We build vacuum furnaces and coating plant, and we want our own large oil diffusion pump for the high-vacuum side of both.
It will hang upright under the chamber valve and exhaust to a separate backing pump.

1. Volume is 60 pumps a year. This is a middle-priced industrial product: cost matters, but a furnace stopped by its pump costs our customer more.
2. The inlet faces up and mates with a DN 800 ISO-F valve flange: 920 mm outside, 24 holes of 14 mm on an 890 mm circle.
3. Pumping speed for air is at least 15,000 L/s.
4. Pressure with the inlet blanked off is below 2×10⁻⁷ mbar.
5. The exhaust is an ISO-K200 flange. The pump must keep working with 0.6 mbar behind it. It also needs a KF25 gauge connection.
6. It is no taller than 1,800 mm and reaches no further than 900 mm from its own axis.
7. It weighs no more than 750 kg and can be lifted with slings.
8. The supply is 415 V three-phase, fused at 40 A.
9. Cooling water comes at up to 26 °C with 4 bar and up to 18 L/min available. It must return below 55 °C. Ports are 3/8 inch NPT female.
10. The charge of silicone oil is no more than 13 L. Its level must be readable both cold and running.
11. Loss of water or low oil must shut off the heating through the customer's contactor circuit (250 V at most, fused at 6 A) and keep it off until someone resets it.
12. The inner parts must come out through the inlet for cleaning. A failed heater must be changeable without opening the vacuum side.

We have a general fabrication and machine shop with welding, machining, sheet and plate work. Outside suppliers cover casting, forging, moulding, metal forming, heat treatment, plating, painting and electrical assembly.

**Design reasoning**

**What the brief fixes**

1. **Speed.** An 800 mm bore has 5,027 cm² of area. At 11.6 L/s per cm² it passes 58,000 L/s of air, so 15,000 L/s means catching about a quarter of what arrives. Anything placed in the mouth must leave most of it open.

2. **Power.** 40 A at 415 V is 28.8 kW. I take 24 kW, which draws 24,000 / (1.73 × 415) = 33.4 A and leaves the fuses some margin.

3. **Outside pressure.** One bar on the boiler floor is 0.1 × 503,000 mm² = 50 kN.

**A wall that must condense oil**

4. **Coils, not a jacket.** A 4 mm steel jacket over the 1.1 m condensing length weighs about 90 kg; 52 m of copper tube weighs 14 kg. The jacket would bring the pump to about 720 kg before its water is counted, and would put water on steel. I braze 12.7 × 0.8 mm copper tube to the shell in 20 turns. Three hoses, packed with the pump, join its water circuits in series: cold cap, upper coil, foreline, lower coil. The hoses aren't in the model yet. With a 1.2 mm wall they would pass only 12 L/min and return it at 55 °C, which leaves nothing.

5. **Shell.** It is mild steel, 820 mm outside with a 10 mm wall. Collapse doesn't set the wall: the short-cylinder formula gives about 50 bar before ports are cut. The wall also carries heat sideways to the tubes. Spread evenly, 24 kW is about 9 kW/m², and halfway between turns the wall is 9,000 × 0.0345² / (2 × 50 × 0.010) = 11 K warmer at the 69 mm pitch and 5 K at 47.5 mm. The close pitch goes low, where most vapour lands. Cooling stops at 400 mm height, so the boiler end stays hot.

**Holding 0.6 mbar with no extra ejector**

6. **Five ring nozzles.** The stack has a jet base, four stages and a top cap. The upper four throats are 3 mm wide and the lowest is 6 mm.

7. **The lowest jet does the backing work.** A side ejector would need its own vapour feed and nozzle. A wide lowest throat is meant to do the job with no added piece. It has 14,200 of the 32,000 mm² of throat, so 44% of the vapour. I estimate its thrust at 4.4 N. Over the 26 mm ring between jet base and wall that is 4.4 N / 63,200 mm² = 70 Pa, or 0.70 mbar. With a 3 mm throat its share falls to 28% and the figure to about 0.45 mbar, which fails.

8. **Stages rest on spacers.** Three on each rim set the height and centre the next stage. The stack lifts off for cleaning and goes back with the same gaps. Its widest stage, 778 mm across, passes the gland bosses by only 5 mm, and steering it there by hand could catch fingers. A removable guide ring of 3 mm aluminium sheet, rolled and welded, is to centre it instead; it has still to be modelled. Its flared mouth seats on the inlet's edge, and it reaches 120 mm down, slotted round the bosses. The 782 mm bore leaves the stage 2 mm a side, so it stays 3 mm off the bosses. The ring is a tool, packed with each pump, and goes in before the stack is hoisted in or out.

**Clean vapour at the top, dirty vapour at the bottom**

9. **Fractionating tube.** Condensed oil returns at the boiler's edge through twelve 10 mm holes and loses its light fractions first. A 189 mm central tube takes vapour only from the middle and feeds the top nozzle. Two separate boilers would also do this, but need two oil levels.

10. **Cold cap.** A water-cooled copper cap surrounds the top nozzle and catches stray vapour. Its rim of 211 mm radius and its two tube legs leave about 3,580 cm² open, so the pump must now catch 36% of what arrives there. The hot centre rod grows about 3 mm. The cap therefore has 1 mm of play under its nut, and its two tube legs tilt in O-ring glands.

**Oil that seals its own boiler**

11. **Level.** 11.3 L lies 23 mm deep. The return holes end 13 mm above the floor, so oil covers them. An estimated 2.1 mbar in the boiler lifts the outer oil by about 20 mm. The sight window is therefore notched at 23 and 43 mm, for cold and running.

12. **Foreline.** A straight horizontal outlet would be shorter, but a cooled elbow turned upward drains its oil back. A standard 6 inch long-radius elbow puts the flange's edge 804 mm from the axis.

**Heat from outside the vacuum**

13. **Clamped heaters.** Immersed heaters need vacuum seals and an open pump to change. Six flat 4 kW sector heaters are pressed against the 30 mm boiler plate from below. A dimpled 0.5 mm stainless plate yields above each 10 mm clamping plate and evens out the contact.

14. **Delta wiring.** Opposite heaters share the same two phases, so a lost phase leaves the heat balanced. The heater leads are nickel in mica and glass braid.

15. **Two trips.** A 104 °C thermostat feels the wall under the lowest jet. One is enough because the water circuits are in series: a blockage in any of them stops the water here too. The lower coil comes last, so a hose that bursts between circuits also robs this wall of water. Coils fed in parallel would need one each. A 288 °C cut-out sits in the boiler plate. Both are normally closed, in series, with manual reset.

16. **Reset from outside.** The customer's contactor circuit can be live under the thermostat's lid even when the pump is isolated. A plastic push button in the lid therefore reaches the reset. Its rod stops 3 mm short, so that it can't hold the reset down.

**Making, at 60 a year**

- Shell and fractionating tube: rolled and seam welded. Large shell ports are cut after rolling.
- Flanges and boiler plate: cut from plate and turned, with stock left on the inlet's seal face.
- Stages, caps and drip shield: spun, which needs a former, not press dies. Corners are round and shapes open to one end.
- Body coils: wound from 6 m lengths, joined over inner ferrules.
- Spacers, clamping plates, lids and gaskets: laser cut. Boxes: cut, folded and corner welded.
- Glands, plugs, fittings: turned from bar.
- Mild steel and copper in the stack and cold cap: nickel plated. The shell's vacuum side stays bare.
- Bought: elbow, heaters, seals, switches, reset button, terminals, cable glands, conduit, water hoses, clips, studs and screws.

**Assembly**

1. Set the boiler plate in the shell. Spring the coils over the shell; braze and pressure test their joints. Weld plate, flanges, foreline and ports.
2. Stress relieve, face the inlet, braze the coils down, leak test, clean and paint.
3. Build the jet stack, hoist it through the guide ring and over the centre rod, lift the ring out, fit the top cap and coupling nut.
4. Fit the cold cap, its glands, the sight glass and plugs.
5. Clamp the heaters; fit conduit, boxes and switches.
6. Draw in and test the wiring; close lids and bottom cover; fill with oil; pack the hoses and the guide ring.

**Check against the brief**

- Volume: processes suit 60 a year. Cost: not costed.
- Inlet, exhaust, gauge and water connections: met, with 920 mm outside and 24 holes of 14 mm on 890 mm, ISO-K200, KF25 and 3/8 NPT female.
- Speed of 15,000 L/s: to be tested.
- 2×10⁻⁷ mbar: to be tested.
- 0.6 mbar backing: to be tested. The 0.70 estimate is good to about 15%, so the pump could fall just short. If it does, the lowest throat must open from 6 to 7 mm, which lifts its share to 48% and the estimate to about 0.76.
- Height: met, 1,602 of 1,800 mm, over the inlet O-ring. Reach: met, 804 of 900 mm.
- Mass: met, 650 of 750 kg. Six lifting loops: to be proof loaded. Slings must pass outside the inlet flange, so a spreader frame has to be specified.
- Supply: met, 33.4 of 40 A.
- Water return: to be tested. A 10.3 mm bore would pass an estimated 12 L/min through all circuits in series. The 11.1 mm bore passes 12 × (11.1 / 10.3)^2.7 = 14.7 L/min at 4 bar, which gives a 23 K rise and 49 °C. That is within the 18 L/min available, so nothing has to be throttled.
- Oil: met, 11.3 of 13 L, with both levels inside the window.
- Trips: met in the circuit for low oil and for a loss of water, which, once the hoses are added, always reaches the lower coil, the last in the series; trip points to be tested.
- Service: met for the heaters, which come out downward. The 778 mm stack fits up through the 800 mm bore, but needs the guide ring modelled first.

Weak spots still open:

- Drops leaving the drip shield clear the nozzle below it but can land on the next stage. How much re-evaporates there must be worked out; if it is too much, that stage needs its own shield.
- The cut-out's thread drill passes within 3 mm of the boiler plate's weld bevel, so that weld needs a careful leak test, and the cut-out must move 3 mm down to double the gap.
- The FKM seals at the sight housing sit near hot oil; their temperature must be measured on the first pump. Above 200 °C, FKM's usual limit, they must change to FFKM.

design.py (build123d, millimetres) builds the pieces and their assembly, and ends with product, the parts list, where each made piece names the folder of its shop programs. Its other words: bodies: what moves as one, the first standing still; joins: how the copies of a body hold; order: each copy with the way it comes from, and how far; yearly: how many are made in a year; spec: the ratings, loads, sizes and flows of such a product; turn: leaves its place by turning; harnesses: wires and cables with their ends, holds and runs, cut to length; fills: oil, gas, sand, potting or vacuum in a vessel, not drawn. Part 1 of 3:

FILE: design.py
"""Fractionating oil diffusion pump, DN 800, 24 kW. The foreline lies along +x, the sight glass along -y."""
from math import acos, cos, degrees, hypot, radians, sin, sqrt, tan

from build123d import *


# Body. Azimuths (AZ) are degrees from the foreline, anticlockwise from above.
HEIGHT, BORE, WALL = 1600, 800, 10  # wall thickness
R_IN, R_OUT = BORE / 2, BORE / 2 + WALL
WELD_GAP, BRAZE_GAP, SEAM_AZ = 0.2, 0.1, 110
SLIP_GAP = 0.5  # a side, round rolled and spun pieces; what is welded into one is sized to its measured bore
INLET_D, INLET_T, INLET_SOCKET = 920, 24, 10
INLET_PCD, INLET_BOLTS, INLET_HOLE = 890, 24, 14  # ISO-F800 bolt circle
INLET_RING, INLET_CORD, INLET_GROOVE_W, INLET_GROOVE_H = 824, 7, 9, 5.4
SHELL_H = HEIGHT - INLET_T + INLET_SOCKET
FLOOR_Z, BOILER_T, BOILER_BEVEL = 165, 30, 5  # the boiler plate's weld lies flush in the bevel, so that the oil drains over it
UNDER_Z = FLOOR_Z - BOILER_T
VENT_D, VENT_Z, VENT_AZ = 8, 128, range(2, 360, 60)  # they air the heater room
LOOP_D, LOOP_R, LOOP_LEG, LOOP_LOW_Z, LOOP_AZ = 16, 42, 32, 130, (-30, 90, 210)
GAUGE_AZ, GAUGE_Z, GAUGE_D, GAUGE_L = -135, 1530, 28, 45  # midway between two inlet bolts

# Foreline: 6 inch schedule 40 pipe and a long-radius elbow, ASME B16.9. This size of pump has no baffle: the cooled elbow drains back
PIPE_D, PIPE_WALL, ELBOW_R = 168, 7, 229  # 168.3 x 7.1 in the standard
FORE_Z, STUB_X, STUB_L = 306, 390, 65
FORE_D, FORE_T, FORE_H, CLAW_D, CLAW_W, CLAW_H = 240, 12, 18, 230, 5, 2  # ISO-K200
ELBOW_CENTRE = Vector(STUB_X + STUB_L, 0, FORE_Z + ELBOW_R)
FORE_FACE = ELBOW_CENTRE + (ELBOW_R, 0, FORE_T)

TUBE_D, TUBE_WALL = 12.7, 0.8  # a thicker wall would pass too little water with all circuits in series
COIL_R = R_OUT + BRAZE_GAP + TUBE_D / 2
WIDE_PITCH, CLOSE_PITCH = 69, 47.5
UPPER_AZ, UPPER_Z, LOWER_AZ, LOWER_Z = -86, 1486, -79, 690
FERRULE_D, FERRULE_WALL, FERRULE_L = 10.8, 0.5, 14  # laps inside each brazed joint of the coils
# Runs of (degrees, pitch); the two coils are joined up opposite the foreline from 6 m lengths of tube
COIL_RUNS = {"Upper coil inlet": [(268, WIDE_PITCH)], "Wide coil": [(720, WIDE_PITCH)], "Middle coil": [(452, WIDE_PITCH), (268, CLOSE_PITCH)],
             "Close coil": [(720, CLOSE_PITCH)], "Upper coil outlet": [(426, CLOSE_PITCH)],
             "Lower coil inlet": [(261, CLOSE_PITCH)], "Lower coil outlet": [(496, CLOSE_PITCH)]}
UPPER_COIL = ["Upper coil inlet-1", "Wide coil-1", "Wide coil-2", "Middle coil-1", "Close coil-1", "Close coil-2", "Close coil-3", "Upper coil outlet-1"]
LOWER_COIL = ["Lower coil inlet-1", "Close coil-4", "Close coil-5", "Lower coil outlet-1"]
WRAP_R = PIPE_D / 2 + BRAZE_GAP + TUBE_D / 2
WRAP_ALONG, WRAP_ROUND = (20, 77), (85, 1145)  # foreline coil: degrees along the elbow, and round it
WRAP_BENDS, WRAP_BEND_R = 36, 50
FITTING_AF, FITTING_L, NOSE_D, NOSE_L, TUBE_SHORT = 27, 42, 25, 16, 6
SOCKET_Z, SOCKET_TILT, WRAP_SOCKET_Z, WRAP_SOCKET_TILT = 10.5, 8, 14.3, 23  # the slant seats each fitting square on its wall
PORT_D, PORT_PITCH, PORT_TAPER, PORT_CORE = 17.06, 1.411, 1 / 16, 14.7  # 3/8 NPT at the mouth, and its drill, ASME B1.20.1
PORT_DEPTH, PORT_DRILL = 12, 34
PORT_END_D = PORT_D - PORT_TAPER * PORT_DEPTH  # the thread is cut with its taper, and drawn plain at its small end
BODY_TAIL, WRAP_TAIL = 52.5, 33  # straight ends of the coils

# Cold cap and its feedthroughs
COLD_Z, COLD_T, COLD_TOP_R = 1570.5, 3, 140
COLD_RIM_R, COLD_H, COLD_BEND = 208, 145, 105
FEED_AZ, FEED_Z, FEED_X, FEED_END = -84, 1530, 70, 462  # clear of the inlet bolts
UNION_SOCKET, UNION_BODY = 23, 20  # a 1/2 inch compression coupling: the tube that it takes, and its length beyond
BOSS_D, BOSS_FROM, BOSS_L, BOSS_BORE = 24.8, 390, 36, 14
GLAND_THREAD, FINE_PITCH, GLAND_AF, GLAND_NUT_L, GLAND_NUT_ROOM, GLAND_NUT_TAP = 24, 1.5, 32, 18, 14.5, 12
SEAL_BORE, SEAL_DEPTH, FOLLOWER_NOSE, FOLLOWER_COLLAR = 18.2, 10, 5.5, 5  # an O-ring seals on the tube
FOLLOWER_BORE = 13  # centres the tube in its O-ring
CAP_NUT_AF, CAP_NUT_H, CAP_STUD_L, CAP_SCREW_X = 41, 14, 40, -36
# The cap nut seats on its spigot and leaves the cap loose: as the hot rod grows 3, cap and legs tilt 0.4 degrees in the glands, unbent
CAP_SPIGOT_D, CAP_SPIGOT_L = 18, COLD_T + 1

# Sight glass, fill and drain
SIGHT_AZ, SIGHT_Z, SIGHT_SEAT = -90, 182, 405
SIGHT_D, SIGHT_L, SIGHT_FLANGE, NECK_D, SIGHT_BORE = 160, 92, 22, 114, 86
COVER_T, WINDOW, SIGHT_PCD, SIGHT_SCREWS = 8, (32, 76), 138, 6
GLASS_D, GLASS_T, GASKET_T, OIL_PORT_D = 110, 10, 1.5, 54
GLASS_RING, CORD, GROOVE_W, GROOVE_H = 94.8, 3.53, 4.8, 2.7  # dash 240 O-ring
GLASS_SEAT = SIGHT_L - GLASS_T - GASKET_T
OIL_PORT_Z = FLOOR_Z + OIL_PORT_D / 2
OIL_LEVELS = (188, 208)  # cold and running, notched in the window's edge
PLUG_AT, PLUG_BOSS_D, PLUG_BOSS_H, SPIGOT_L, PLUG_THREAD, PLUG_L, PLUG_HEAD = 38, 36, 16, 10, 20, 24, 9
PLUG_RING, TUBE_RING = 20.2, 12.3  # dash 211 and dash 206 O-rings

# Jet stack: five ring nozzles, all aimed at cooled wall. The lowest, with a wide throat in a narrow annulus, holds the forepressure
# in place of a side ejector. Each tier is (inside radius of its tube, height of its rim, radius of its lip)
JET_T, JET_CORNER, RIM_W = 2, 6, 20
NOZZLE_RISE, NOZZLE_GAP, BASE_GAP, SKIRT_H, LIP_H, FOOT_H = 10, 3, 6, 26, 55, 55
TIERS = ((372, 640, 376), (330, 790, 387), (283, 970, 362), (223, 1190, 316), (95, 1480, 256), (70, 1530, 118))
(BASE_R, BASE_Z, FOOT_R), (TOP_R, TOP_Z, _), (_, CAP_Z, _) = TIERS[0], TIERS[4], TIERS[5]
RETURN_D, RETURN_Z, RETURN_AZ = 10, FLOOR_Z + 8, range(15, 360, 30)  # oil return holes
THIRDS, SPACER_T = (30, 150, 270), 4
ROD_D, ROD_L, ROD_IN, ROD_THREAD = 12, 1402, 14, 40
ROD_CORE, ROD_TAP, ROD_DRILL = 10.2, ROD_IN + 3, ROD_IN + 8
TIE_D, TIE_L, TIE_X, TIE_THREAD = 8, 1350, 50, 35  # the ends take M8 eye nuts for the hoist
BAR_W, BAR_T, BAR_Z, BAR_HUB, BAR_HOLE = 50, 12, FLOOR_Z + 2, 80, 22  # carries the stack when it is hoisted
CROSS_L, CROSS_W, CROSS_T, CROSS_Z, CROSS_HOLE = 174, 36, 8, TOP_Z + JET_T, ROD_D + 1
LEAD_IN = 5  # cones under base bar and cross member find the rod and its nut
COUPLING_AF, COUPLING_L = 27, 36  # holds the stack down and carries the cold cap
FRAC_R, FRAC_Z, FRAC_L, FRAC_SCREW_Z = TOP_R - SLIP_GAP, BAR_Z, 1220, 1360
FRAC_HOLE, FRAC_NOTCH = 10, (BAR_W + 2, BAR_T)  # the base bar fills the notches
BAFFLE_Z, BAFFLE_HOLE_R, BAFFLE_R, POST_D, POST_L, POST_AT = 300, 245, 290, 16, 40, 268
SHIELD_HOLE_R, SHIELD_TOP_R, SHIELD_R, SHIELD_POST_R = TOP_R + 12, TOP_R + 26, 262, 150
CONE_APEX = TIERS[3][1] + JET_T + NOZZLE_RISE + TIERS[3][0] - RIM_W / 2  # where the top stage's cone would meet the axis
CONE_R = TOP_R + 15  # the flat that the top tube is welded into
CONE_Z = CONE_APEX - CONE_R
SHIELD_Z = CONE_APEX + (JET_T + POST_D) * sqrt(2) - SHIELD_TOP_R

# Heaters: six sectors, each drawn about +x; their tips reach under the fractionating tube and give the top jet 1.3 kW
SECTOR_AZ, SECTOR_X, SECTOR_GAP = range(0, 360, 60), (34, 335), 16
SHEATH_W, SHEATH_T, HEATER_RUNS, TERMINAL_L = 13, 9, range(52, 311, 43), 31
CRUSH_T, DIMPLE_L, DIMPLE_W, DIMPLE_H, CLAMP_T = 0.5, 76, 3, 1.2, 10  # dimples before the nuts crush them
DIMPLES = [(104, 0)] + [(x, side * y) for x, y in ((160, 34), (245, 60), (288, 25), (288, 115)) for side in (1, -1)]
STUDS, STUD_HOLE, TERMINAL_HOLE = ((160, 0), (290, 88), (290, -88)), 12, 16
TERMINALS = ((HEATER_RUNS[0], 0), (HEATER_RUNS[-1], 145))
CRUSH_Z = UNDER_Z - SHEATH_T - DIMPLE_H - CRUSH_T
CLAMP_Z = CRUSH_Z - CLAMP_T
PAN_Z, PAN_T, PAN_R, PAN_STUD_R, BLANKET_T, LEAD_Z = 47, 2, R_IN - 2, 300, 12, 85

# Electrical boxes: (width, height, depth)
SHEET_T, BEND_R, RETURN_W, CORNER_GAP = 2, 2, 18, 0.5
FOAM_T, FOAM_SET, FOAM_W = 3, 2, 8  # lid gaskets: free, squeezed, width at the sides
JUNCTION, JUNCTION_AZ, BRACKET_L, BRACKET_H, BRACKET_T, BRACKET_HOLES = (180, 215, 118), 104, 130, 18, 12, 100
SWITCH_BOX, SWITCH_AZ, KNOCKOUT_D, KNOCKOUT_H = (60, 96, 46), 37, 22, 1
RESET_D, RESET_L, RESET_ROD, RESET_NUT_AF, RESET_NUT_H = 22, 8, 25, 27, 4  # the rod stops 3 short of the thermostat's own button
BLOCK, BLOCK_HOLES, BLOCK_FOOT_D, BLOCK_H = (40, 70, 11), 42, 28, 25
CONDUIT_D, CONDUIT_AT, SUPPLY_D, SUPPLY_AT, SIGNAL_D, SIGNAL_AT = 32, 50, 50, 65, 16, 22
POLE, POLE_PITCH, POLE_Y, TERMINAL_HOLES = (24, 44, 40), 28, 5, 100
LINE_Z, LOAD_WAYS = 22, [(x, z) for z in (16, 30) for x in (-5, 5)]  # a pole takes one supply core and four leads, each in its own clamp
THERMOSTAT_HOLES, TAB_PITCH, TAB_TOP, INTERLOCK_PITCH, INTERLOCK_W, INTERLOCK_Z = 24, 12, 20, 20, 14, 8
SUPPLY_EARTH, JUNCTION_EARTH, SWITCH_EARTH, BOILER_EARTH, EARTH_L = (68, 42), (68, -38), (18, -22), (365, 0), 20
PROBE_D, PROBE_L, PROBE_POCKET, PROBE_DRILL, PROBE_Z = 10, 54, 56, 17, UNDER_Z + BOILER_T / 2  # boiler switch
OUTLET_Z, OUTLET_L = 26, 18  # the boiler switch's cable leaves its head upward, crimped in a spout

# Wiring: the heater leads run both ways round the skirt, outside the heaters, and one leaves at each clip
SUPPLY_CABLE, SIGNAL_CABLE = 30, 9
CLIP_PITCH, CLIP_BORES, BUNDLE_D = 30, (13, 12, 10, 10, 5), 20  # degrees apart; bores for five leads down to one, and for all thirteen
CLIP_W, CLIP_LEGS, CLIP_WALL, CLIP_REACH = 12, 1.6, 1.8, 8  # P-clips, DIN 3016
CLIP_STUD_L, TRUNK_IN, BUNDLE_CLIP_IN = 60, 10, 26  # how far the leads, and the clips at the conduit's ends, stand inside the wall
STANDOFF_AT, STANDOFF_L, STANDOFF_THREAD = (200, -30), 20, 8  # holds the inner lead off the hot clamping plate
LUG_SEAT, LUG_T = TERMINAL_L - 2, 1

# Fasteners by thread size; nuts are (across flats, height), toothed washers (bore, outside, thickness)
CORE, CLEAR = {3: 2.5, 4: 3.3, 5: 4.2, 6: 5, 8: 6.8}, {4: 4.5, 5: 5.5, 6: 6.6}
NUTS = {5: (8, 4.7), 6: (10, 5.2), 8: (13, 6.8), 10: (16, 8.4), 12: (18, 10.8)}
TOOTHED = {4: (4.3, 8, 0.5), 6: (6.4, 11, 0.7), 8: (8.4, 15, 0.8)}
M5_WASHER = (5.3, 10, 1)
M3_TAP, M3_DRILL, M6_TAP, M6_DRILL, CLINCH_HOLE, WELD_NUT_HOLE, WELD_NUT_H, STUD_COLLAR = 6, 8, 14, 17, 5.4, 6, 3.5, 3

UP = (Align.CENTER, Align.CENTER, Align.MIN)
DOWN = (Align.CENTER, Align.CENTER, Align.MAX)
FLIP = Rot(180, 0, 0)


def radial(az, r, z):
    """A place on a wall: z points outward, y up."""
    return Rot(0, 0, az) * Plane((r, 0, z), x_dir=(0, 1, 0), z_dir=(1, 0, 0)).location


def point(place, x=0, y=0, z=0):
    return (place * Pos(x, y, z)).position


def way(place, x=0, y=0, z=1):
    return point(place, x, y, z) - place.position


def between_turns(az, turn):
    """Height of the bare wall under one turn of the lower coil."""
    return LOWER_Z - CLOSE_PITCH * ((az - LOWER_AZ - SOCKET_TILT) / 360 + turn + 0.5)


def turned(*profile):
    with BuildPart() as part:
        with BuildSketch(Plane.XZ):
            Polygon(*profile, align=None)
        revolve(axis=Axis.Z)
    return part.part


def hexagon(af, low, high):
    with BuildPart() as part:
        with BuildSketch(Plane.XY.offset(low)):
            RegularPolygon(af / 2, 6, major_radius=False)
        extrude(amount=high - low)
    return part.part


def ring(bore, outside, height):
    return turned((bore / 2, 0), (outside / 2, 0), (outside / 2, height), (bore / 2, height))


def drill_point(d):
    """The cone that a drill leaves beyond the end of its hole."""
    return turned((0, 0), (0, -0.3 * d), (d / 2, 0))


def bent(path, d, wall=0):
    with BuildPart() as part:
        with BuildSketch(Plane(path[0] @ 0, z_dir=path[0] % 0)):
            Circle(d / 2)
            if wall:
                Circle(d / 2 - wall, mode=Mode.SUBTRACT)
        sweep(path=Wire(path))
    return part.part


def spun(profile, thickness=JET_T):
    """A spun shell from its inside profile."""
    with BuildPart() as part:
        with BuildSketch(Plane.XZ):
            with BuildLine():
                FilletPolyline(*profile, radius=JET_CORNER)
                offset(amount=thickness, side=Side.LEFT)
            make_face()
        revolve(axis=Axis.Z)
    return part.part


SIGHT = radial(SIGHT_AZ, SIGHT_SEAT, SIGHT_Z)
GAUGE = radial(GAUGE_AZ, R_IN - 1, GAUGE_Z)
PROBE = radial(SWITCH_AZ, R_OUT, PROBE_Z)
FEEDS = [radial(FEED_AZ, BOSS_FROM, FEED_Z) * Pos(x, 0) for x in (-FEED_X, FEED_X)]
SHELL_HOLES = [(radial(az, R_OUT, VENT_Z), VENT_D) for az in VENT_AZ] + [
    (radial(GAUGE_AZ, R_OUT, GAUGE_Z), GAUGE_D),
    (radial(JUNCTION_AZ, R_OUT, LEAD_Z), CONDUIT_D + 1),
    *[(feed * Pos(0, 0, sqrt(R_OUT**2 - FEED_X**2) - BOSS_FROM), BOSS_D + WELD_GAP) for feed in FEEDS]]


# ---- Body

def make_shell():
    with BuildPart() as shell:
        add(ring(BORE, 2 * R_OUT, SHELL_H), rotation=(0, 0, SEAM_AZ))
        with Locations(radial(0, R_OUT, FORE_Z)):
            Hole(PIPE_D / 2 + WELD_GAP, 3 * WALL)
        with Locations(SIGHT):
            Cylinder(NECK_D / 2 + WELD_GAP, WALL, align=UP, mode=Mode.SUBTRACT)
        with Locations(radial(SIGHT_AZ, R_OUT, OIL_PORT_Z)):
            Hole(OIL_PORT_D / 2, 2 * WALL)
        for place, d in SHELL_HOLES + [(PROBE, SIGNAL_D)]:
            with Locations(place):
                Cylinder(d / 2, 4 * WALL, mode=Mode.SUBTRACT)
    return shell.part


def groove(r, width, low, high):
    return [(r, low), (r + width, low), (r + width, high), (r, high)]


INLET_OUT = [(INLET_D / 2 - 1, -INLET_T), (INLET_D / 2, 1 - INLET_T), (INLET_D / 2, -1), (INLET_D / 2 - 1, 0)]
INLET_IN = [(R_IN + 1, 0), (R_IN, -1), (R_IN, INLET_SOCKET - INLET_T), (R_OUT + SLIP_GAP, INLET_SOCKET - INLET_T), (R_OUT + SLIP_GAP, -INLET_T)]
INLET_GROOVE = groove(INLET_RING / 2, INLET_GROOVE_W, -INLET_GROOVE_H, 0)
INLET_HOLES = PolarLocations(INLET_PCD / 2, INLET_BOLTS, 180 / INLET_BOLTS).locations


def make_inlet_flange():
    with BuildPart() as flange:
        add(turned(*INLET_OUT, *INLET_IN))
        add(turned(*INLET_GROOVE), mode=Mode.SUBTRACT)
        with Locations(*INLET_HOLES):
            Hole(INLET_HOLE / 2)
    return flange.part


def make_boiler_plate():
    with BuildPart() as plate:
        Cylinder(R_IN - WELD_GAP, BOILER_T, align=DOWN)
        chamfer(plate.edges().sort_by(Axis.Z)[-1], BOILER_BEVEL)
        Hole(ROD_D / 2, ROD_TAP)
        Hole(ROD_CORE / 2, ROD_DRILL)
        with Locations(Pos(0, 0, -FLOOR_Z) * PROBE):
            Hole(PROBE_D / 2, PROBE_POCKET)
            Hole((SIGNAL_D - FINE_PITCH) / 2, PROBE_DRILL)
            with Locations((0, 0, -PROBE_DRILL)):
                add(drill_point(SIGNAL_D - FINE_PITCH), mode=Mode.SUBTRACT)
    return plate.part


def make_foreline_stub():
    return ring(PIPE_D - 2 * PIPE_WALL, PIPE_D, STUB_L)


# ISO-K200: recess 213 x 4.5 for the centring ring, claw groove behind
FORE_BORE = PIPE_D / 2 - PIPE_WALL
FORE_FRONT = [(106.5, 0), (106.5, -4.5), (100, -4.5), (FORE_BORE, -9), (FORE_BORE, -FORE_T)]
FORE_SOCKET = [(PIPE_D / 2 + WELD_GAP, -FORE_H), (PIPE_D / 2 + WELD_GAP, -FORE_T)]
FORE_HUB = [(94, -FORE_H), (94, -FORE_T)]
FORE_RIM = [(FORE_D / 2 - 0.5, 0), (FORE_D / 2, -0.5), (FORE_D / 2, -FORE_T)]
FORE_GROOVE = groove((CLAW_D - CLAW_W) / 2, CLAW_W, -FORE_T, CLAW_H - FORE_T)


def make_foreline_flange():
    with BuildPart() as flange:
        add(turned(*FORE_FRONT, *FORE_SOCKET[::-1], *FORE_HUB, *FORE_RIM[::-1]))
        add(turned(*FORE_GROOVE), mode=Mode.SUBTRACT)
    return flange.part


def loop_path():
    bow = Edge.make_three_point_arc((0, LOOP_R, LOOP_LEG), (0, 0, LOOP_LEG + LOOP_R), (0, -LOOP_R, LOOP_LEG))
    return [Edge.make_line((0, LOOP_R, 0), bow @ 0), bow, Edge.make_line(bow @ 1, (0, -LOOP_R, 0))]


def make_lifting_loop():
    return bent(loop_path(), LOOP_D)


# KF25: 40 outside, 3 at the rim, 15 degree back, recess 26.2 x 2.5
GAUGE_NECK = (GAUGE_D - WELD_GAP) / 2
GAUGE_OUT = [(GAUGE_NECK, 0), (GAUGE_NECK, GAUGE_L - 3 - (20 - GAUGE_NECK) * tan(radians(15))), (20, GAUGE_L - 3), (20, GAUGE_L)]
GAUGE_IN = [(13.1, GAUGE_L), (13.1, GAUGE_L - 2.5), (11.5, GAUGE_L - 2.5), (11.5, 0)]


def make_gauge_port():
    return turned(*GAUGE_OUT, *GAUGE_IN)


# ---- Water

def coil_path(name):
    """A left-hand helix that falls from (COIL_R, 0, 0); each run levels out over its first and last degree."""
    path, place = [Edge.make_line((COIL_R, -BODY_TAIL), (COIL_R, 0))], Location()
    for angle, pitch in COIL_RUNS[name]:
        arcs, fall = angle // 40, pitch * angle / 360
        for az in [1 + (angle - 2) * k / arcs for k in range(arcs + 1)] + [angle]:
            spot = point(place * Rot(0, 0, az), COIL_R, 0, -fall * min(1, (az - 0.5) / (angle - 1)))
            path.append(Edge.make_tangent_arc(path[-1] @ 1, path[-1] % 1, spot))
        place *= Rot(0, 0, angle) * Pos(0, 0, -fall)
    if name.endswith("outlet"):
        path.append(Edge.make_line(path[-1] @ 1, path[-1] @ 1 + path[-1] % 1 * BODY_TAIL))
    return path if name.endswith("inlet") else path[1:]


def coil_places(lengths, az, z):
    """Each length starts where the one before it ends."""
    places, az = {}, az + SOCKET_TILT
    for copy in lengths:
        places[copy] = Pos(0, 0, z) * Rot(0, 0, az)
        for angle, pitch in COIL_RUNS[copy.split("-")[0]]:
            az, z = az + angle, z - pitch * angle / 360
    return places


def make_coil(name):
    return bent(coil_path(name), TUBE_D, TUBE_WALL)


def make_coil_ferrule():
    return ring(FERRULE_D - 2 * FERRULE_WALL, FERRULE_D, FERRULE_L)


def foreline_coil_path():
    """Three turns round the elbow, about the centre of its bend."""
    # Short bends with a straight for the bender's clamp between them
    corner_r = WRAP_R / cos(radians(WRAP_ROUND[1] - WRAP_ROUND[0]) / WRAP_BENDS / 2)
    corners = []
    for k in range(-1, WRAP_BENDS + 1):
        along, about = (a + (b - a) * (k + 0.5) / WRAP_BENDS for a, b in (WRAP_ALONG, WRAP_ROUND))
        corners.append(point(Rot(0, -along, 0) * Pos(0, 0, -ELBOW_R) * Rot(-about, 0, 0), z=-corner_r))
    here, end = ((a + b) / 2 + (a - b).normalized() * WRAP_TAIL for a, b in (corners[:2], corners[:-3:-1]))
    path = []
    for before, corner, after in zip(corners, corners[1:], corners[2:]):
        into, out = (corner - before).normalized(), (after - corner).normalized()
        setback = WRAP_BEND_R * tan(radians(into.get_angle(out) / 2))
        path += [Edge.make_line(here, corner - into * setback), Edge.make_tangent_arc(corner - into * setback, into, corner + out * setback)]
        here = corner + out * setback
    return path + [Edge.make_line(here, end)]


def make_foreline_coil():
    return bent(foreline_coil_path(), TUBE_D, TUBE_WALL)


SOCKET = Pos(0, 0, SOCKET_Z) * Rot(90 + SOCKET_TILT, 0, 0)  # z points out along the tube
WRAP_SOCKET = Pos(0, 0, WRAP_SOCKET_Z) * Rot(90 + WRAP_SOCKET_TILT, 0, 0)
NOSE = [(NOSE_D / 2 - 1, FITTING_L), (NOSE_D / 2, FITTING_L - 1), (NOSE_D / 2, FITTING_L - NOSE_L)]


def make_water_fitting(socket=SOCKET):
    with BuildPart() as fitting:
        add(hexagon(FITTING_AF, 0, FITTING_L - NOSE_L))
        add(turned((0, FITTING_L - NOSE_L), *NOSE[::-1], (0, FITTING_L)))
        with Locations((0, 0, FITTING_L)):
            Hole(PORT_END_D / 2, PORT_DEPTH)
            Hole(PORT_CORE / 2, PORT_DRILL)
        with Locations((0, 0, FITTING_L - PORT_DRILL)):
            add(drill_point(PORT_CORE), mode=Mode.SUBTRACT)
        with Locations(socket):
            add(drill_point(TUBE_D + 2 * BRAZE_GAP), mode=Mode.SUBTRACT)
            Cylinder(TUBE_D / 2 + BRAZE_GAP, FITTING_AF, align=UP, mode=Mode.SUBTRACT)
    return fitting.part


def make_foreline_fitting():
    return make_water_fitting(WRAP_SOCKET)


def fitting_place(path, end, socket, outward):
    """The fitting on a coil's first (0) or last (1) tail stands on the wall that the coil is wound on."""
    root, tip = path[-end] @ (1 - end), path[-end] @ end
    along = (tip - root).normalized()
    centre = tip + along * TUBE_SHORT
    return Plane(centre, x_dir=along.cross(outward(centre)), z_dir=-along).location * socket.inverse()


# ---- Cold cap

COLD_PROFILE = [(CAP_SPIGOT_D / 2 + SLIP_GAP, 0), (COLD_TOP_R, 0), (COLD_RIM_R, -COLD_H)]


def make_cold_cap():
    with BuildPart() as cap:
        add(spun(COLD_PROFILE, COLD_T))
        with Locations((CAP_SCREW_X, 0)):
            Hole(CLEAR[5] / 2)
    return cap.part


def cold_tube_path():
    """A hoop on the cap's cone, with two parallel legs along +x."""
    slope = (COLD_RIM_R - COLD_TOP_R) / COLD_H
    hoop = COLD_TOP_R + (COLD_Z - FEED_Z) * slope + (COLD_T + BRAZE_GAP + TUBE_D / 2) * hypot(1, slope)
    angle = acos((FEED_X + COLD_BEND) / (hoop + COLD_BEND))
    knee, x, y = (hoop + COLD_BEND) * sin(angle), hoop * sin(angle), hoop * cos(angle)
    around = Edge.make_three_point_arc((x, y), (-hoop, 0), (x, -y))
    return [Edge.make_line((FEED_END, FEED_X), (knee, FEED_X)), Edge.make_tangent_arc((knee, FEED_X), (-1, 0), (x, y)), around,
            Edge.make_tangent_arc((x, -y), around % 1, (knee, -FEED_X)), Edge.make_line((knee, -FEED_X), (FEED_END, -FEED_X))]


def make_cold_cap_tube():
    return bent(cold_tube_path(), TUBE_D, TUBE_WALL)


BOSS_THREAD_L, RELIEF_W, RELIEF_H = 14, 3, 1.2
BOSS_OUT = [(GLAND_THREAD / 2 - 1, BOSS_L), (GLAND_THREAD / 2, BOSS_L - 1), (GLAND_THREAD / 2, BOSS_L - BOSS_THREAD_L),
            (BOSS_D / 2, BOSS_L - BOSS_THREAD_L), (BOSS_D / 2, 0)]
BOSS_IN = [(SEAL_BORE / 2 + 0.5, BOSS_L), (SEAL_BORE / 2, BOSS_L - 1.5), (SEAL_BORE / 2, BOSS_L - SEAL_DEPTH), (BOSS_BORE / 2, BOSS_L - SEAL_DEPTH)]


def make_feedthrough_boss():
    shoulder = BOSS_L - BOSS_THREAD_L
    with BuildPart() as boss:
        add(turned(*BOSS_OUT[::-1], *BOSS_IN, (BOSS_BORE / 2, 0)))
        add(turned(*groove(GLAND_THREAD / 2 - RELIEF_H, 3, shoulder, shoulder + RELIEF_W)), mode=Mode.SUBTRACT)
    return boss.part


FOLLOWER_OUT = [(SEAL_BORE / 2 - 0.1, -FOLLOWER_NOSE), (SEAL_BORE / 2 - 0.1, 0), (10.5, 0), (10.5, FOLLOWER_COLLAR)]


def make_follower():
    return turned((FOLLOWER_BORE / 2, -FOLLOWER_NOSE), *FOLLOWER_OUT, (FOLLOWER_BORE / 2, FOLLOWER_COLLAR))


def make_gland_nut():
    with BuildPart() as nut:
        add(hexagon(GLAND_AF, 0, GLAND_NUT_L))
        Hole(BOSS_BORE / 2)
        Cylinder((GLAND_THREAD - FINE_PITCH) / 2, GLAND_NUT_ROOM, align=UP, mode=Mode.SUBTRACT)
        Cylinder(GLAND_THREAD / 2, GLAND_NUT_TAP, align=UP, mode=Mode.SUBTRACT)
    return nut.part


def make_cap_nut():
    with BuildPart() as nut:
        add(hexagon(CAP_NUT_AF, 0, CAP_NUT_H))
        Cylinder(CAP_SPIGOT_D / 2, CAP_SPIGOT_L, align=DOWN)
        Hole(ROD_D / 2)
    return nut.part


def make_coupling_nut():
    return make_nut(ROD_D, COUPLING_AF, COUPLING_L)


# ---- Sight glass

SIGHT_NECK = [(NECK_D / 2, 0), (NECK_D / 2, SIGHT_L - SIGHT_FLANGE), (SIGHT_D / 2, SIGHT_L - SIGHT_FLANGE)]
SIGHT_POCKET = [(GLASS_D / 2 + 0.5, SIGHT_L), (GLASS_D / 2 + 0.5, GLASS_SEAT), (SIGHT_BORE / 2, GLASS_SEAT)]
SIGHT_HOLES = PolarLocations(SIGHT_PCD / 2, SIGHT_SCREWS, 30).locations
PLUG_SEATS = [Pos(0, 0, PLUG_AT) * Rot(side * 90, 0, 0) * Pos(0, 0, NECK_D / 2) for side in (-1, 1)]  # fill, drain


def make_sight_housing():
    with BuildPart() as housing:
        add(turned(*SIGHT_NECK, (SIGHT_D / 2, SIGHT_L), *SIGHT_POCKET, (SIGHT_BORE / 2, 0)))
        add(turned(*groove(GLASS_RING / 2, GROOVE_W, GLASS_SEAT - GROOVE_H, GLASS_SEAT)), mode=Mode.SUBTRACT)
        with Locations((0, 0, SIGHT_L)), Locations(*SIGHT_HOLES):
            Hole(6 / 2, M6_TAP)
            Hole(CORE[6] / 2, M6_DRILL)
        with Locations(*PLUG_SEATS):
            Hole((BOSS_D + WELD_GAP) / 2, NECK_D / 4)
    return housing.part


def make_sight_glass():
    with BuildPart() as glass:
        Cylinder(GLASS_D / 2, GLASS_T, align=UP)
    return glass.part


def make_sight_cover():
    with BuildPart() as cover:
        with BuildSketch():
            Circle(SIGHT_D / 2)
            RectangleRounded(*WINDOW, 3, mode=Mode.SUBTRACT)
            with Locations(*[(WINDOW[0] / 2, z - SIGHT_Z) for z in OIL_LEVELS]):
                Circle(2, mode=Mode.SUBTRACT)
            with Locations(*SIGHT_HOLES):
                Circle(7 / 2, mode=Mode.SUBTRACT)
        extrude(amount=COVER_T)
    return cover.part


PLUG_BOSS_OUT = [(BOSS_D / 2, -SPIGOT_L), (BOSS_D / 2, 0), (PLUG_BOSS_D / 2, 0), (PLUG_BOSS_D / 2, PLUG_BOSS_H)]
PLUG_BOSS_IN = [(PLUG_THREAD / 2 + GROOVE_W, PLUG_BOSS_H), (PLUG_THREAD / 2 + GROOVE_W, PLUG_BOSS_H - GROOVE_H)]


def make_plug_boss():
    return turned(*PLUG_BOSS_OUT, *PLUG_BOSS_IN, (PLUG_THREAD / 2, PLUG_BOSS_H - GROOVE_H), (PLUG_THREAD / 2, -SPIGOT_L))


PLUG_SHANK = [(PLUG_THREAD / 2 - 1, -PLUG_L), (PLUG_THREAD / 2, 1 - PLUG_L), (PLUG_THREAD / 2, 0)]


def make_oil_plug():
    with BuildPart() as plug:
        add(hexagon(GLAND_AF, 0, PLUG_HEAD))
        add(turned((0, -PLUG_L), *PLUG_SHANK, (0, 0)))
    return plug.part


# ---- Jet stack

BASE_STEP = FLOOR_Z + FOOT_H - BASE_Z
BASE_PROFILE = [(BASE_R - RIM_W, 0), (BASE_R, 0), (BASE_R, BASE_STEP + FOOT_R - BASE_R), (FOOT_R, BASE_STEP), (FOOT_R, FLOOR_Z - BASE_Z)]
RETURN_HOLES = [radial(az, FOOT_R + JET_T, RETURN_Z - BASE_Z) for az in RETURN_AZ]
FRAC_SCREWS = [radial(az, TOP_R + JET_T, FRAC_SCREW_Z) for az in THIRDS]
FRAC_HOLES = [radial(az, FRAC_R, FRAC_SCREW_Z - FRAC_Z) for az in THIRDS]


def stage_profile(tier):
    """Rim, tube, cone, the shoulder that sits on the spacers below, and the nozzle's skirt."""
    (r, z, lip), (below, below_z, _) = TIERS[tier], TIERS[tier - 1]
    shoulder, knee, skirt = below_z + JET_T + NOZZLE_RISE - z, below - RIM_W / 2, below + JET_T + (BASE_GAP if tier == 1 else NOZZLE_GAP)
    hole = ROD_D / 2 + 0.25 if z == CAP_Z else r - RIM_W
    return [(hole, 0), (r, 0), (r, shoulder + knee - r), (knee, shoulder), (skirt, shoulder), (skirt, shoulder - SKIRT_H), (lip, shoulder - LIP_H)]


TOP_TUBE_PROFILE = stage_profile(4)[:2] + [(TOP_R, CONE_Z - TOP_Z)]
CONE_PROFILE = [(TOP_R + JET_T, 0), (CONE_R, 0)] + [(r, z + TOP_Z - CONE_Z) for r, z in stage_profile(4)[3:]]


def make_jet_base():
    with BuildPart() as base:
        add(spun(BASE_PROFILE))
        with Locations(*RETURN_HOLES):
            Hole(RETURN_D / 2, 3 * JET_T)
    return base.part


def make_fourth_stage():
    return spun(stage_profile(1))


def make_third_stage():
    return spun(stage_profile(2))


def make_second_stage():
    return spun(stage_profile(3))


def make_top_stage():
    return spun(CONE_PROFILE)


def make_top_tube():
    with BuildPart() as tube:
        add(spun(TOP_TUBE_PROFILE))
        with Locations((0, 0, -TOP_Z)), Locations(*FRAC_SCREWS):
            Hole(WELD_NUT_HOLE / 2, 3 * JET_T)
    return tube.part


def make_top_jet_cap():
    return spun(stage_profile(5))


SHIELD_PROFILE = [(SHIELD_HOLE_R, 0), (SHIELD_TOP_R, 0), (SHIELD_R, SHIELD_TOP_R - SHIELD_R)]


def make_drip_shield():
    return spun(SHIELD_PROFILE)


def make_nozzle_spacer(gap=NOZZLE_GAP):
    """An angle over the rim's corner: it carries and centres the stage above."""
    leg = gap - SLIP_GAP
    with BuildPart() as spacer:
        with BuildSketch() as outline:
            Polygon((0, 0), (0, -14), (leg, -14), (leg, NOZZLE_RISE), (-RIM_W, NOZZLE_RISE), (-RIM_W, 0), align=None)
            fillet(outline.vertices().group_by(Axis.Y)[-1].sort_by(Axis.X)[-1], JET_CORNER + 1)
        extrude(amount=SPACER_T)
    return spacer.part


def make_base_spacer():
    return make_nozzle_spacer(BASE_GAP)


def make_fractionating_tube():
    """It stands on the base bar, and oil seeps in under its foot; three screw tips in wide holes keep it in the top tube."""
    with BuildPart() as tube:
        add(ring(2 * (FRAC_R - JET_T), 2 * FRAC_R, FRAC_L), rotation=(0, 0, SEAM_AZ))
        Box(BORE, *FRAC_NOTCH, align=UP, mode=Mode.SUBTRACT)
        with Locations(*FRAC_HOLES):
            Hole(FRAC_HOLE / 2, 2 * JET_T)
    return tube.part


def make_base_bar():
    """Its hole centres the stack on the rod's lock nut."""
    with BuildPart() as bar:
        with BuildSketch():
            Circle(FOOT_R - WELD_GAP)
            Rectangle(BORE, BAR_W, mode=Mode.INTERSECT)
            Circle(BAR_HUB / 2)
        extrude(amount=BAR_T)
        with Locations(FLIP):
            CounterSinkHole(BAR_HOLE / 2, BAR_HOLE / 2 + LEAD_IN, counter_sink_angle=90)
        with GridLocations(2 * TIE_X, 0, 2, 1):
            Hole(TIE_D / 2)
    return bar.part


def make_cross_member():
    with BuildPart() as member:
        with BuildSketch():
            RectangleRounded(CROSS_L, CROSS_W, 4)
            with GridLocations(2 * TIE_X, 0, 2, 1):
                Circle(TIE_D / 2 + 0.5, mode=Mode.SUBTRACT)
        extrude(amount=CROSS_T)
        with Locations(FLIP):
            CounterSinkHole(CROSS_HOLE / 2, CROSS_HOLE / 2 + LEAD_IN, counter_sink_angle=90)
    return member.part


def make_baffle_ring():
    return ring(2 * BAFFLE_HOLE_R, 2 * (BASE_R - WELD_GAP), JET_T)


def make_baffle_plate():
    return ring(2 * FRAC_R + 6, 2 * BAFFLE_R, JET_T)


def rod(d, length):
    with BuildPart() as part:
        Cylinder(d / 2, length, align=UP)
    return part.part


def make_spacer_bar():
    return rod(POST_D, POST_L)


def make_centre_rod():
    return rod(ROD_D, ROD_L)


def make_tie_rod():
    return rod(TIE_D, TIE_L)


# ---- Heating

def sector_edge(x):
    return x * tan(radians(30)) - SECTOR_GAP / 2


SECTOR = [(x, -sector_edge(x)) for x in SECTOR_X] + [(x, sector_edge(x)) for x in SECTOR_X[::-1]]
PAN_STUDS = [Rot(0, 0, az) * Pos(PAN_STUD_R, 0) for az in THIRDS]


def sector_plate(thickness):
    with BuildPart() as plate:
        with BuildSketch():
            Polygon(*SECTOR, align=None)
            with Locations(*STUDS):
                Circle(STUD_HOLE / 2, mode=Mode.SUBTRACT)
            with Locations(*TERMINALS):
                Circle(TERMINAL_HOLE / 2, mode=Mode.SUBTRACT)
        extrude(amount=thickness)
    return plate.part


def make_clamping_plate():
    with BuildPart() as plate:
        add(sector_plate(CLAMP_T))
        with Locations(STANDOFF_AT):
            Hole(5 / 2)
    return plate.part


def make_crush_plate():
    with BuildPart() as plate:
        add(sector_plate(CRUSH_T))
        for z, mode in ((CRUSH_T, Mode.ADD), (0, Mode.SUBTRACT)):
            with BuildSketch(Plane.XY.offset(z)), Locations(*DIMPLES):
                RectangleRounded(DIMPLE_L + 2 * DIMPLE_H, DIMPLE_W + 2 * DIMPLE_H, 1 + DIMPLE_H)
            extrude(amount=DIMPLE_H, taper=45, mode=mode)
    return plate.part


def pan_disc(hole, thickness):
    with BuildPart() as disc:
        Cylinder(PAN_R, thickness, align=UP)
        with Locations(*PAN_STUDS):
            Hole(hole / 2)
    return disc.part


def make_bottom_cover():
    return pan_disc(10, PAN_T)


def make_insulation():
    return pan_disc(20, BLANKET_T)


# ---- Electrical boxes: the back lies on z = 0

def wall_place(size, az, z):
    """A place on the outside of a box's wall: 0 right, 90 top, 180 left, 270 bottom."""
    return radial(az, size[az // 90 % 2] / 2, z)


def lid_screws(size):
    width, height, _ = size
    return GridLocations(width - 30, height - 2 * RETURN_W + 14, 2 if width > 100 else 1, 2).local_locations


def folded_box(size, holes):
    """Four walls folded up from the back; top and bottom turn in again to take the lid. Corners and reliefs are welded shut."""
    width, height, depth = size
    corner = BEND_R + SHEET_T
    with BuildPart() as box:
        with BuildSketch(Plane.XZ), Locations((0, depth)):
            RectangleRounded(width, 2 * depth, corner)
            RectangleRounded(width - 2 * SHEET_T, 2 * (depth - SHEET_T), BEND_R, mode=Mode.SUBTRACT)
            Rectangle(width, depth, align=(Align.CENTER, Align.MIN), mode=Mode.SUBTRACT)
        extrude(amount=height / 2, both=True)
        with GridLocations(0, height, 1, 2):
            Box(width, 2 * corner, 2 * corner, mode=Mode.SUBTRACT)  # bend reliefs
        with BuildSketch(Plane.YZ), Locations((0, depth / 2)):
            RectangleRounded(height, depth, corner)
            RectangleRounded(height - 2 * SHEET_T, depth - 2 * SHEET_T, BEND_R, mode=Mode.SUBTRACT)
            Rectangle(height - 2 * RETURN_W, depth, align=(Align.CENTER, Align.MIN), mode=Mode.SUBTRACT)
        extrude(amount=width / 2 - SHEET_T - CORNER_GAP, both=True)
        with GridLocations(width, height, 2, 2):
            Box(2 * corner, 2 * corner, 2 * corner, mode=Mode.SUBTRACT)
        for place, d in holes + [(Pos(0, 0, depth) * screw, CLINCH_HOLE) for screw in lid_screws(size)]:
            with Locations(place):
                Hole(d / 2, 2 * SHEET_T)
    return box.part


def lid(size):
    with BuildPart() as plate:
        with BuildSketch():
            RectangleRounded(*size[:2], 2)
            with Locations(*lid_screws(size)):
                Circle(5 / 2, mode=Mode.SUBTRACT)
        extrude(amount=SHEET_T)
    return plate.part


def gasket(size):
    width, height, _ = size
    with BuildPart() as frame:
        with BuildSketch():
            RectangleRounded(width, height, 2)
            RectangleRounded(width - 2 * FOAM_W, height - 2 * RETURN_W, 2, mode=Mode.SUBTRACT)
            with Locations(*lid_screws(size)):
                Circle(5 / 2, mode=Mode.SUBTRACT)
        extrude(amount=FOAM_T)
    return frame.part


BRACKET_SCREWS = GridLocations(BRACKET_HOLES, 3 * CLOSE_PITCH, 2, 2).locations
TERMINAL_SCREWS = [Pos(side * TERMINAL_HOLES / 2, POLE_Y) for side in (-1, 1)]
BLOCK_SCREWS = GridLocations(0, BLOCK_HOLES, 1, 2).locations
THERMOSTAT_SCREWS = GridLocations(THERMOSTAT_HOLES, 0, 2, 1).locations
SUPPLY_ENTRY, CONDUIT_ENTRY = wall_place(JUNCTION, 180, SUPPLY_AT), wall_place(JUNCTION, 270, CONDUIT_AT)
SIGNAL_ENTRY = wall_place(SWITCH_BOX, 270, SIGNAL_AT)
KNOCKOUTS = [wall_place(SWITCH_BOX, az, SIGNAL_AT) for az in (0, 90, 180)]
JUNCTION_HOLES = [(SUPPLY_ENTRY, SUPPLY_D + 0.5), (CONDUIT_ENTRY, CONDUIT_D + 0.5),
                  *[(place, CLEAR[6]) for place in BRACKET_SCREWS], *[(place, CLINCH_HOLE) for place in TERMINAL_SCREWS]]
SWITCH_HOLES = [(SIGNAL_ENTRY, SIGNAL_D + 0.5), *[(place, CLEAR[4]) for place in BLOCK_SCREWS]]
SWITCH_WINDOW = (35, 22, 3)  # the thermostat reaches the block through it


def make_junction_box():
    return folded_box(JUNCTION, JUNCTION_HOLES)


def make_junction_lid():
    return lid(JUNCTION)


def make_junction_gasket():
    return gasket(JUNCTION)


def make_interlock_box():
    """Its knockouts are half sheared, and stay shut until the user opens one for the contactor's cable."""
    with BuildPart() as box:
        add(folded_box(SWITCH_BOX, SWITCH_HOLES))
        with BuildSketch():
            RectangleRounded(*SWITCH_WINDOW)
        extrude(amount=SHEET_T, mode=Mode.SUBTRACT)
        for z, mode in ((-SHEET_T, Mode.ADD), (0, Mode.SUBTRACT)):
            with Locations(*KNOCKOUTS), Locations((0, 0, z)):
                Cylinder(KNOCKOUT_D / 2, KNOCKOUT_H, align=DOWN, mode=mode)
    return box.part


def make_interlock_gasket():
    return gasket(SWITCH_BOX)


def make_interlock_lid():
    with BuildPart() as plate:
        add(lid(SWITCH_BOX))
        Hole((RESET_D + 0.5) / 2)
    return plate.part


BRACKET_TAPS = [Pos(side * BRACKET_HOLES / 2, BRACKET_H, BRACKET_T / 2) * Rot(-90, 0, 0) for side in (-1, 1)]


def make_box_bracket():
    with BuildPart() as bracket:
        with BuildSketch():
            Rectangle(BRACKET_L, 2 * BRACKET_H)
            with Locations((0, -R_OUT)):
                Circle(R_OUT + BRAZE_GAP, mode=Mode.SUBTRACT)
        extrude(amount=BRACKET_T)
        with Locations(*BRACKET_TAPS):
            Hole(6 / 2, M6_TAP)
            Hole(CORE[6] / 2, M6_DRILL)
    return bracket.part


def make_sensing_block():
    """Its foot is brazed to the shell between two turns, so that the thermostat feels the wall under the lowest jet."""
    with BuildPart() as block:
        Box(*BLOCK, align=DOWN)
        Cylinder(BLOCK_FOOT_D / 2, BLOCK_H, align=DOWN)
        with Locations(*BLOCK_SCREWS):
            Hole(4 / 2)
        with Locations(*THERMOSTAT_SCREWS):
            Hole(3 / 2, M3_TAP)
            Hole(CORE[3] / 2, M3_DRILL)
    return block.part


# ---- Bought parts

def make_elbow():
    with BuildPart() as elbow:
        with BuildSketch(Plane.YZ), Locations((0, -ELBOW_R)):
            Circle(PIPE_D / 2)
            Circle(PIPE_D / 2 - PIPE_WALL, mode=Mode.SUBTRACT)
        revolve(axis=-Axis.Y, revolution_arc=90)
    return elbow.part


def make_heater():
    corners = [TERMINALS[0]]
    for k, (x, next_x) in enumerate(zip(HEATER_RUNS, HEATER_RUNS[1:])):
        y = (sector_edge(x) - 2) * (-1) ** k
        corners += [(x, y), (next_x, y)]
    with BuildPart() as heater:
        with BuildSketch():
            with BuildLine():
                FilletPolyline(*corners, TERMINALS[1], radius=18)
                offset(amount=SHEATH_W / 2)
            make_face()
        extrude(amount=-SHEATH_T)
        with Locations(*TERMINALS):
            Cylinder(5, TERMINAL_L - 6, align=DOWN)  # ceramic bush
            add(hexagon(NUTS[5][0], -LUG_SEAT, 6 - TERMINAL_L))  # seats the lug, and is held while its nut is tightened
            Cylinder(2.5, TERMINAL_L + 6, align=DOWN)
    return heater.part


def make_nut(d, af, height):
    with BuildPart() as nut:
        add(hexagon(af, 0, height))
        Hole(d / 2)
    return nut.part


def make_clinch_nut():
    return turned((2, -0.9), (CLINCH_HOLE / 2, -0.9), (CLINCH_HOLE / 2, 0), (3.95, 0), (3.95, 2), (2, 2))


def make_weld_nut():
    with BuildPart() as nut:
        add(hexagon(9, 0, WELD_NUT_H))
        Cylinder(WELD_NUT_HOLE / 2, 0.65, align=DOWN)
        Hole(4 / 2)
    return nut.part


def make_screw(d, length, head_d, head_h):
    with BuildPart() as screw:
        Cylinder(head_d / 2, head_h, align=UP)
        fillet(screw.edges().sort_by(Axis.Z)[-1], 0.6 * head_h)
        Cylinder(d / 2, length, align=DOWN)
        add(hexagon(0.6 * d, head_h / 3, head_h), mode=Mode.SUBTRACT)
    return screw.part


def make_o_ring(bore, cord):
    with BuildPart() as seal:
        Torus((bore + cord) / 2, cord / 2)
    return seal.part


KF_WEB = 3.9  # KF25 centring ring, face to face


def make_kf_ring():
    return turned((12, -4), (13, -4), (13, -KF_WEB / 2), (14, -KF_WEB / 2), (14, KF_WEB / 2), (13, KF_WEB / 2), (13, 4), (12, 4))


def make_kf_blank():
    return turned((0, 2.5), (13.1, 2.5), (13.1, 0), (20, 0), (20, 3), (12.5, 5), (0, 5))


def make_kf_clamp_half(with_bolt):
    with BuildPart() as half:
        Cylinder(27.5, 16)
        with Locations((0, 31.5)):
            Cylinder(6, 16)  # hinge
        with Locations((0, -30.5)):
            Box(18, 22, 16)  # lug
        add(turned((0, -8), (16, -8), (16, -6.05), (21, -4.7), (21, 4.7), (16, 6.05), (16, 8), (0, 8)), mode=Mode.SUBTRACT)
        split(bisect_by=Plane.YZ)
        if with_bolt:
            with Locations((13, -35.5)):
                Cylinder(5.5, 8, rotation=(0, 90, 0))
            with Locations((18, -35.5)):
                Box(10, 3, 26)  # wing nut
    return half.part


def make_weld_stud(d, length):
    return turned((0, 0), (d / 2 + 1.5, 0), (d / 2 + 1.5, STUD_COLLAR), (d / 2, STUD_COLLAR), (d / 2, length), (0, length))

def make_tube_coupling():
    with BuildPart() as coupling:
        add(hexagon(22, -UNION_SOCKET, -5))
        Cylinder(9.5, 10)
        add(hexagon(22, 2, UNION_BODY))
        Hole(TUBE_D / 2 - TUBE_WALL)
        Cylinder(TUBE_D / 2, UNION_SOCKET, align=DOWN, mode=Mode.SUBTRACT)
        with Locations((0, 0, UNION_BODY)):
            Hole(PORT_D / 2, PORT_DEPTH)
    return coupling.part


JUNCTION_AT = radial(JUNCTION_AZ, R_OUT + BRACKET_H, between_turns(JUNCTION_AZ, 2.5))
SWITCH_AT = radial(SWITCH_AZ, R_OUT + BRAZE_GAP / 2 + BLOCK_H, between_turns(SWITCH_AZ, 3))
CONDUIT_OUT, CONDUIT_UP, CONDUIT_BEND = BRACKET_H + CONDUIT_AT, JUNCTION_AT.position.Z - JUNCTION[1] / 2 - LEAD_Z, 40


def make_conduit():
    """From the skirt, round an angle connector and up into the junction box. Both throats are rounded for the leads."""
    with BuildLine() as route:
        FilletPolyline((0, 0, -WALL - 8), (0, 0, CONDUIT_OUT), (0, CONDUIT_UP + 9, CONDUIT_OUT), radius=CONDUIT_BEND)
    with BuildPart() as conduit:
        add(bent(route.wire().order_edges(), CONDUIT_D, 2.5))
        fillet([face.inner_wires()[0].edge() for face in conduit.faces().filter_by(GeomType.PLANE)], 2)
        add(make_nut(CONDUIT_D - 1, 41, 12))
        with Locations(Pos(0, CONDUIT_UP, CONDUIT_OUT) * Rot(90, 0, 0)):
            add(make_nut(CONDUIT_D - 1, 41, 16))
            with Locations(*[(0, 0, z) for z in range(20, int(CONDUIT_UP) - CONDUIT_BEND - 10, 12)]):
                add(ring(CONDUIT_D - 1, CONDUIT_D + 3, 8))
    return conduit.part


def make_cable_gland(d, thread_l, af, height, cable):
    with BuildPart() as gland:
        Cylinder(0.47 * af, height, align=UP)
        fillet(gland.edges().sort_by(Axis.Z)[-1], af / 8)
        add(hexagon(af, 0, height / 4))
        add(hexagon(af, height / 3, height * 2 / 3))
        Cylinder(d / 2, thread_l, align=DOWN)
        Hole(cable / 2)
    return gland.part


def clip_foot(bore):
    """A clip's screw hole, seen from the middle of its leads."""
    return Pos(0, -bore / 2 - CLIP_REACH, -bore / 2 - CLIP_WALL)


def make_lead_clip(bore):
    """Drawn closed, with its glass-fibre liner; the leads run along x."""
    _, y, z = clip_foot(bore).position
    with BuildPart() as clip:
        with BuildSketch(Plane.YZ):
            with Locations((0, z)):
                Rectangle(CLIP_W / 2 - y, CLIP_LEGS, align=(Align.MAX, Align.MIN))
            Circle(bore / 2 + CLIP_WALL)
            Circle(bore / 2, mode=Mode.SUBTRACT)
        extrude(amount=CLIP_W / 2, both=True)
        with Locations(clip_foot(bore)):
            Hole(CLEAR[5] / 2)
    return clip.part


def make_standoff():
    with BuildPart() as standoff:
        add(hexagon(NUTS[5][0], 0, STANDOFF_L))
        Cylinder(5 / 2, STANDOFF_THREAD, align=DOWN)
        with Locations((0, 0, STANDOFF_L)):
            Hole(5 / 2, STANDOFF_L / 2)
    return standoff.part


# Wire entries of the terminal blocks: z points out along the wire
UPWARD, DOWNWARD = Rot(-90, 0, 0), Rot(90, 0, 0)
LINE_ENTRIES = [Pos(k * POLE_PITCH, POLE[1] / 2, LINE_Z) * UPWARD for k in (-1, 0, 1)]
LOAD_ENTRIES = [Pos(k * POLE_PITCH + x, -POLE[1] / 2, z) * DOWNWARD for k in (-1, 0, 1) for x, z in LOAD_WAYS]
SWITCH_ENTRIES = [Pos(side * INTERLOCK_PITCH / 2, -INTERLOCK_W / 2, INTERLOCK_Z) * DOWNWARD for side in (-1, 1)]
USER_ENTRIES = [Pos(side * INTERLOCK_PITCH / 2, INTERLOCK_W / 2, INTERLOCK_Z) * UPWARD for side in (-1, 1)]


def make_terminal_block():
    with BuildPart() as block:
        Box(TERMINAL_HOLES + 12, POLE[1], 4, align=UP)
        with GridLocations(POLE_PITCH, 0, 3, 1):
            Box(*POLE, align=UP)
            with Locations((0, POLE[1] / 4, POLE[2])):
                Hole(5, 6)  # clamping screws
            with Locations((0, -POLE[1] / 4, POLE[2])), GridLocations(10, 10, 2, 2):
                Hole(3, 6)
        for entries, d in ((LINE_ENTRIES, 8), (LOAD_ENTRIES, 5)):
            with Locations(*entries):
                Hole(d / 2, 18)
        with GridLocations(TERMINAL_HOLES, 0, 2, 1):
            Hole(CLEAR[4] / 2)
    return block.part


def make_interlock_terminals():
    with BuildPart() as block:
        Box(INTERLOCK_PITCH + 10, INTERLOCK_W, 3, align=UP)
        with GridLocations(INTERLOCK_PITCH, 0, 2, 1):
            Box(10, INTERLOCK_W, 16, align=UP)
            with Locations((0, 0, 16)), GridLocations(0, INTERLOCK_W / 2, 1, 2):
                Hole(2.5, 4)  # a clamping screw for each wire
        with Locations(*SWITCH_ENTRIES, *USER_ENTRIES):
            Hole(2, 6)
        Hole(CLEAR[4] / 2)
    return block.part


def make_water_switch():
    with BuildPart() as switch:
        with BuildSketch():
            SlotOverall(THERMOSTAT_HOLES + 8, 8)
            Circle(10)
            with Locations(*THERMOSTAT_SCREWS):
                Circle(3.4 / 2, mode=Mode.SUBTRACT)
        extrude(amount=1)
        Cylinder(7.5, 11, align=UP)
        Cylinder(2, 22, align=UP)  # reset button
        with GridLocations(0, TAB_PITCH, 1, 2):
            Box(6.3, 0.8, TAB_TOP, align=UP)  # tabs
    return switch.part


def make_reset_button():
    """It works the water thermostat's reset through the closed lid, and springs back."""
    with BuildPart() as button:
        Cylinder(14.5, 5, align=UP)
        Cylinder(9, 9, align=UP)
        Cylinder(RESET_D / 2, RESET_L, align=DOWN)
        Cylinder(2.5, RESET_ROD, align=DOWN)
    return button.part


OUTLET = Pos(0, OUTLET_L, OUTLET_Z) * UPWARD


def make_boiler_switch():
    with BuildPart() as switch:
        Cylinder(PROBE_D / 2 - 0.05, PROBE_L, align=DOWN)
        Cylinder(SIGNAL_D / 2, WALL - 1, align=DOWN)
        add(hexagon(22, 0, 8))
        Cylinder(10, 36, align=UP)
        Cylinder(3, 40, align=UP)  # reset button
        with Locations(OUTLET):
            Cylinder(SIGNAL_CABLE / 2 + 2, OUTLET_L, align=DOWN)
    return switch.part
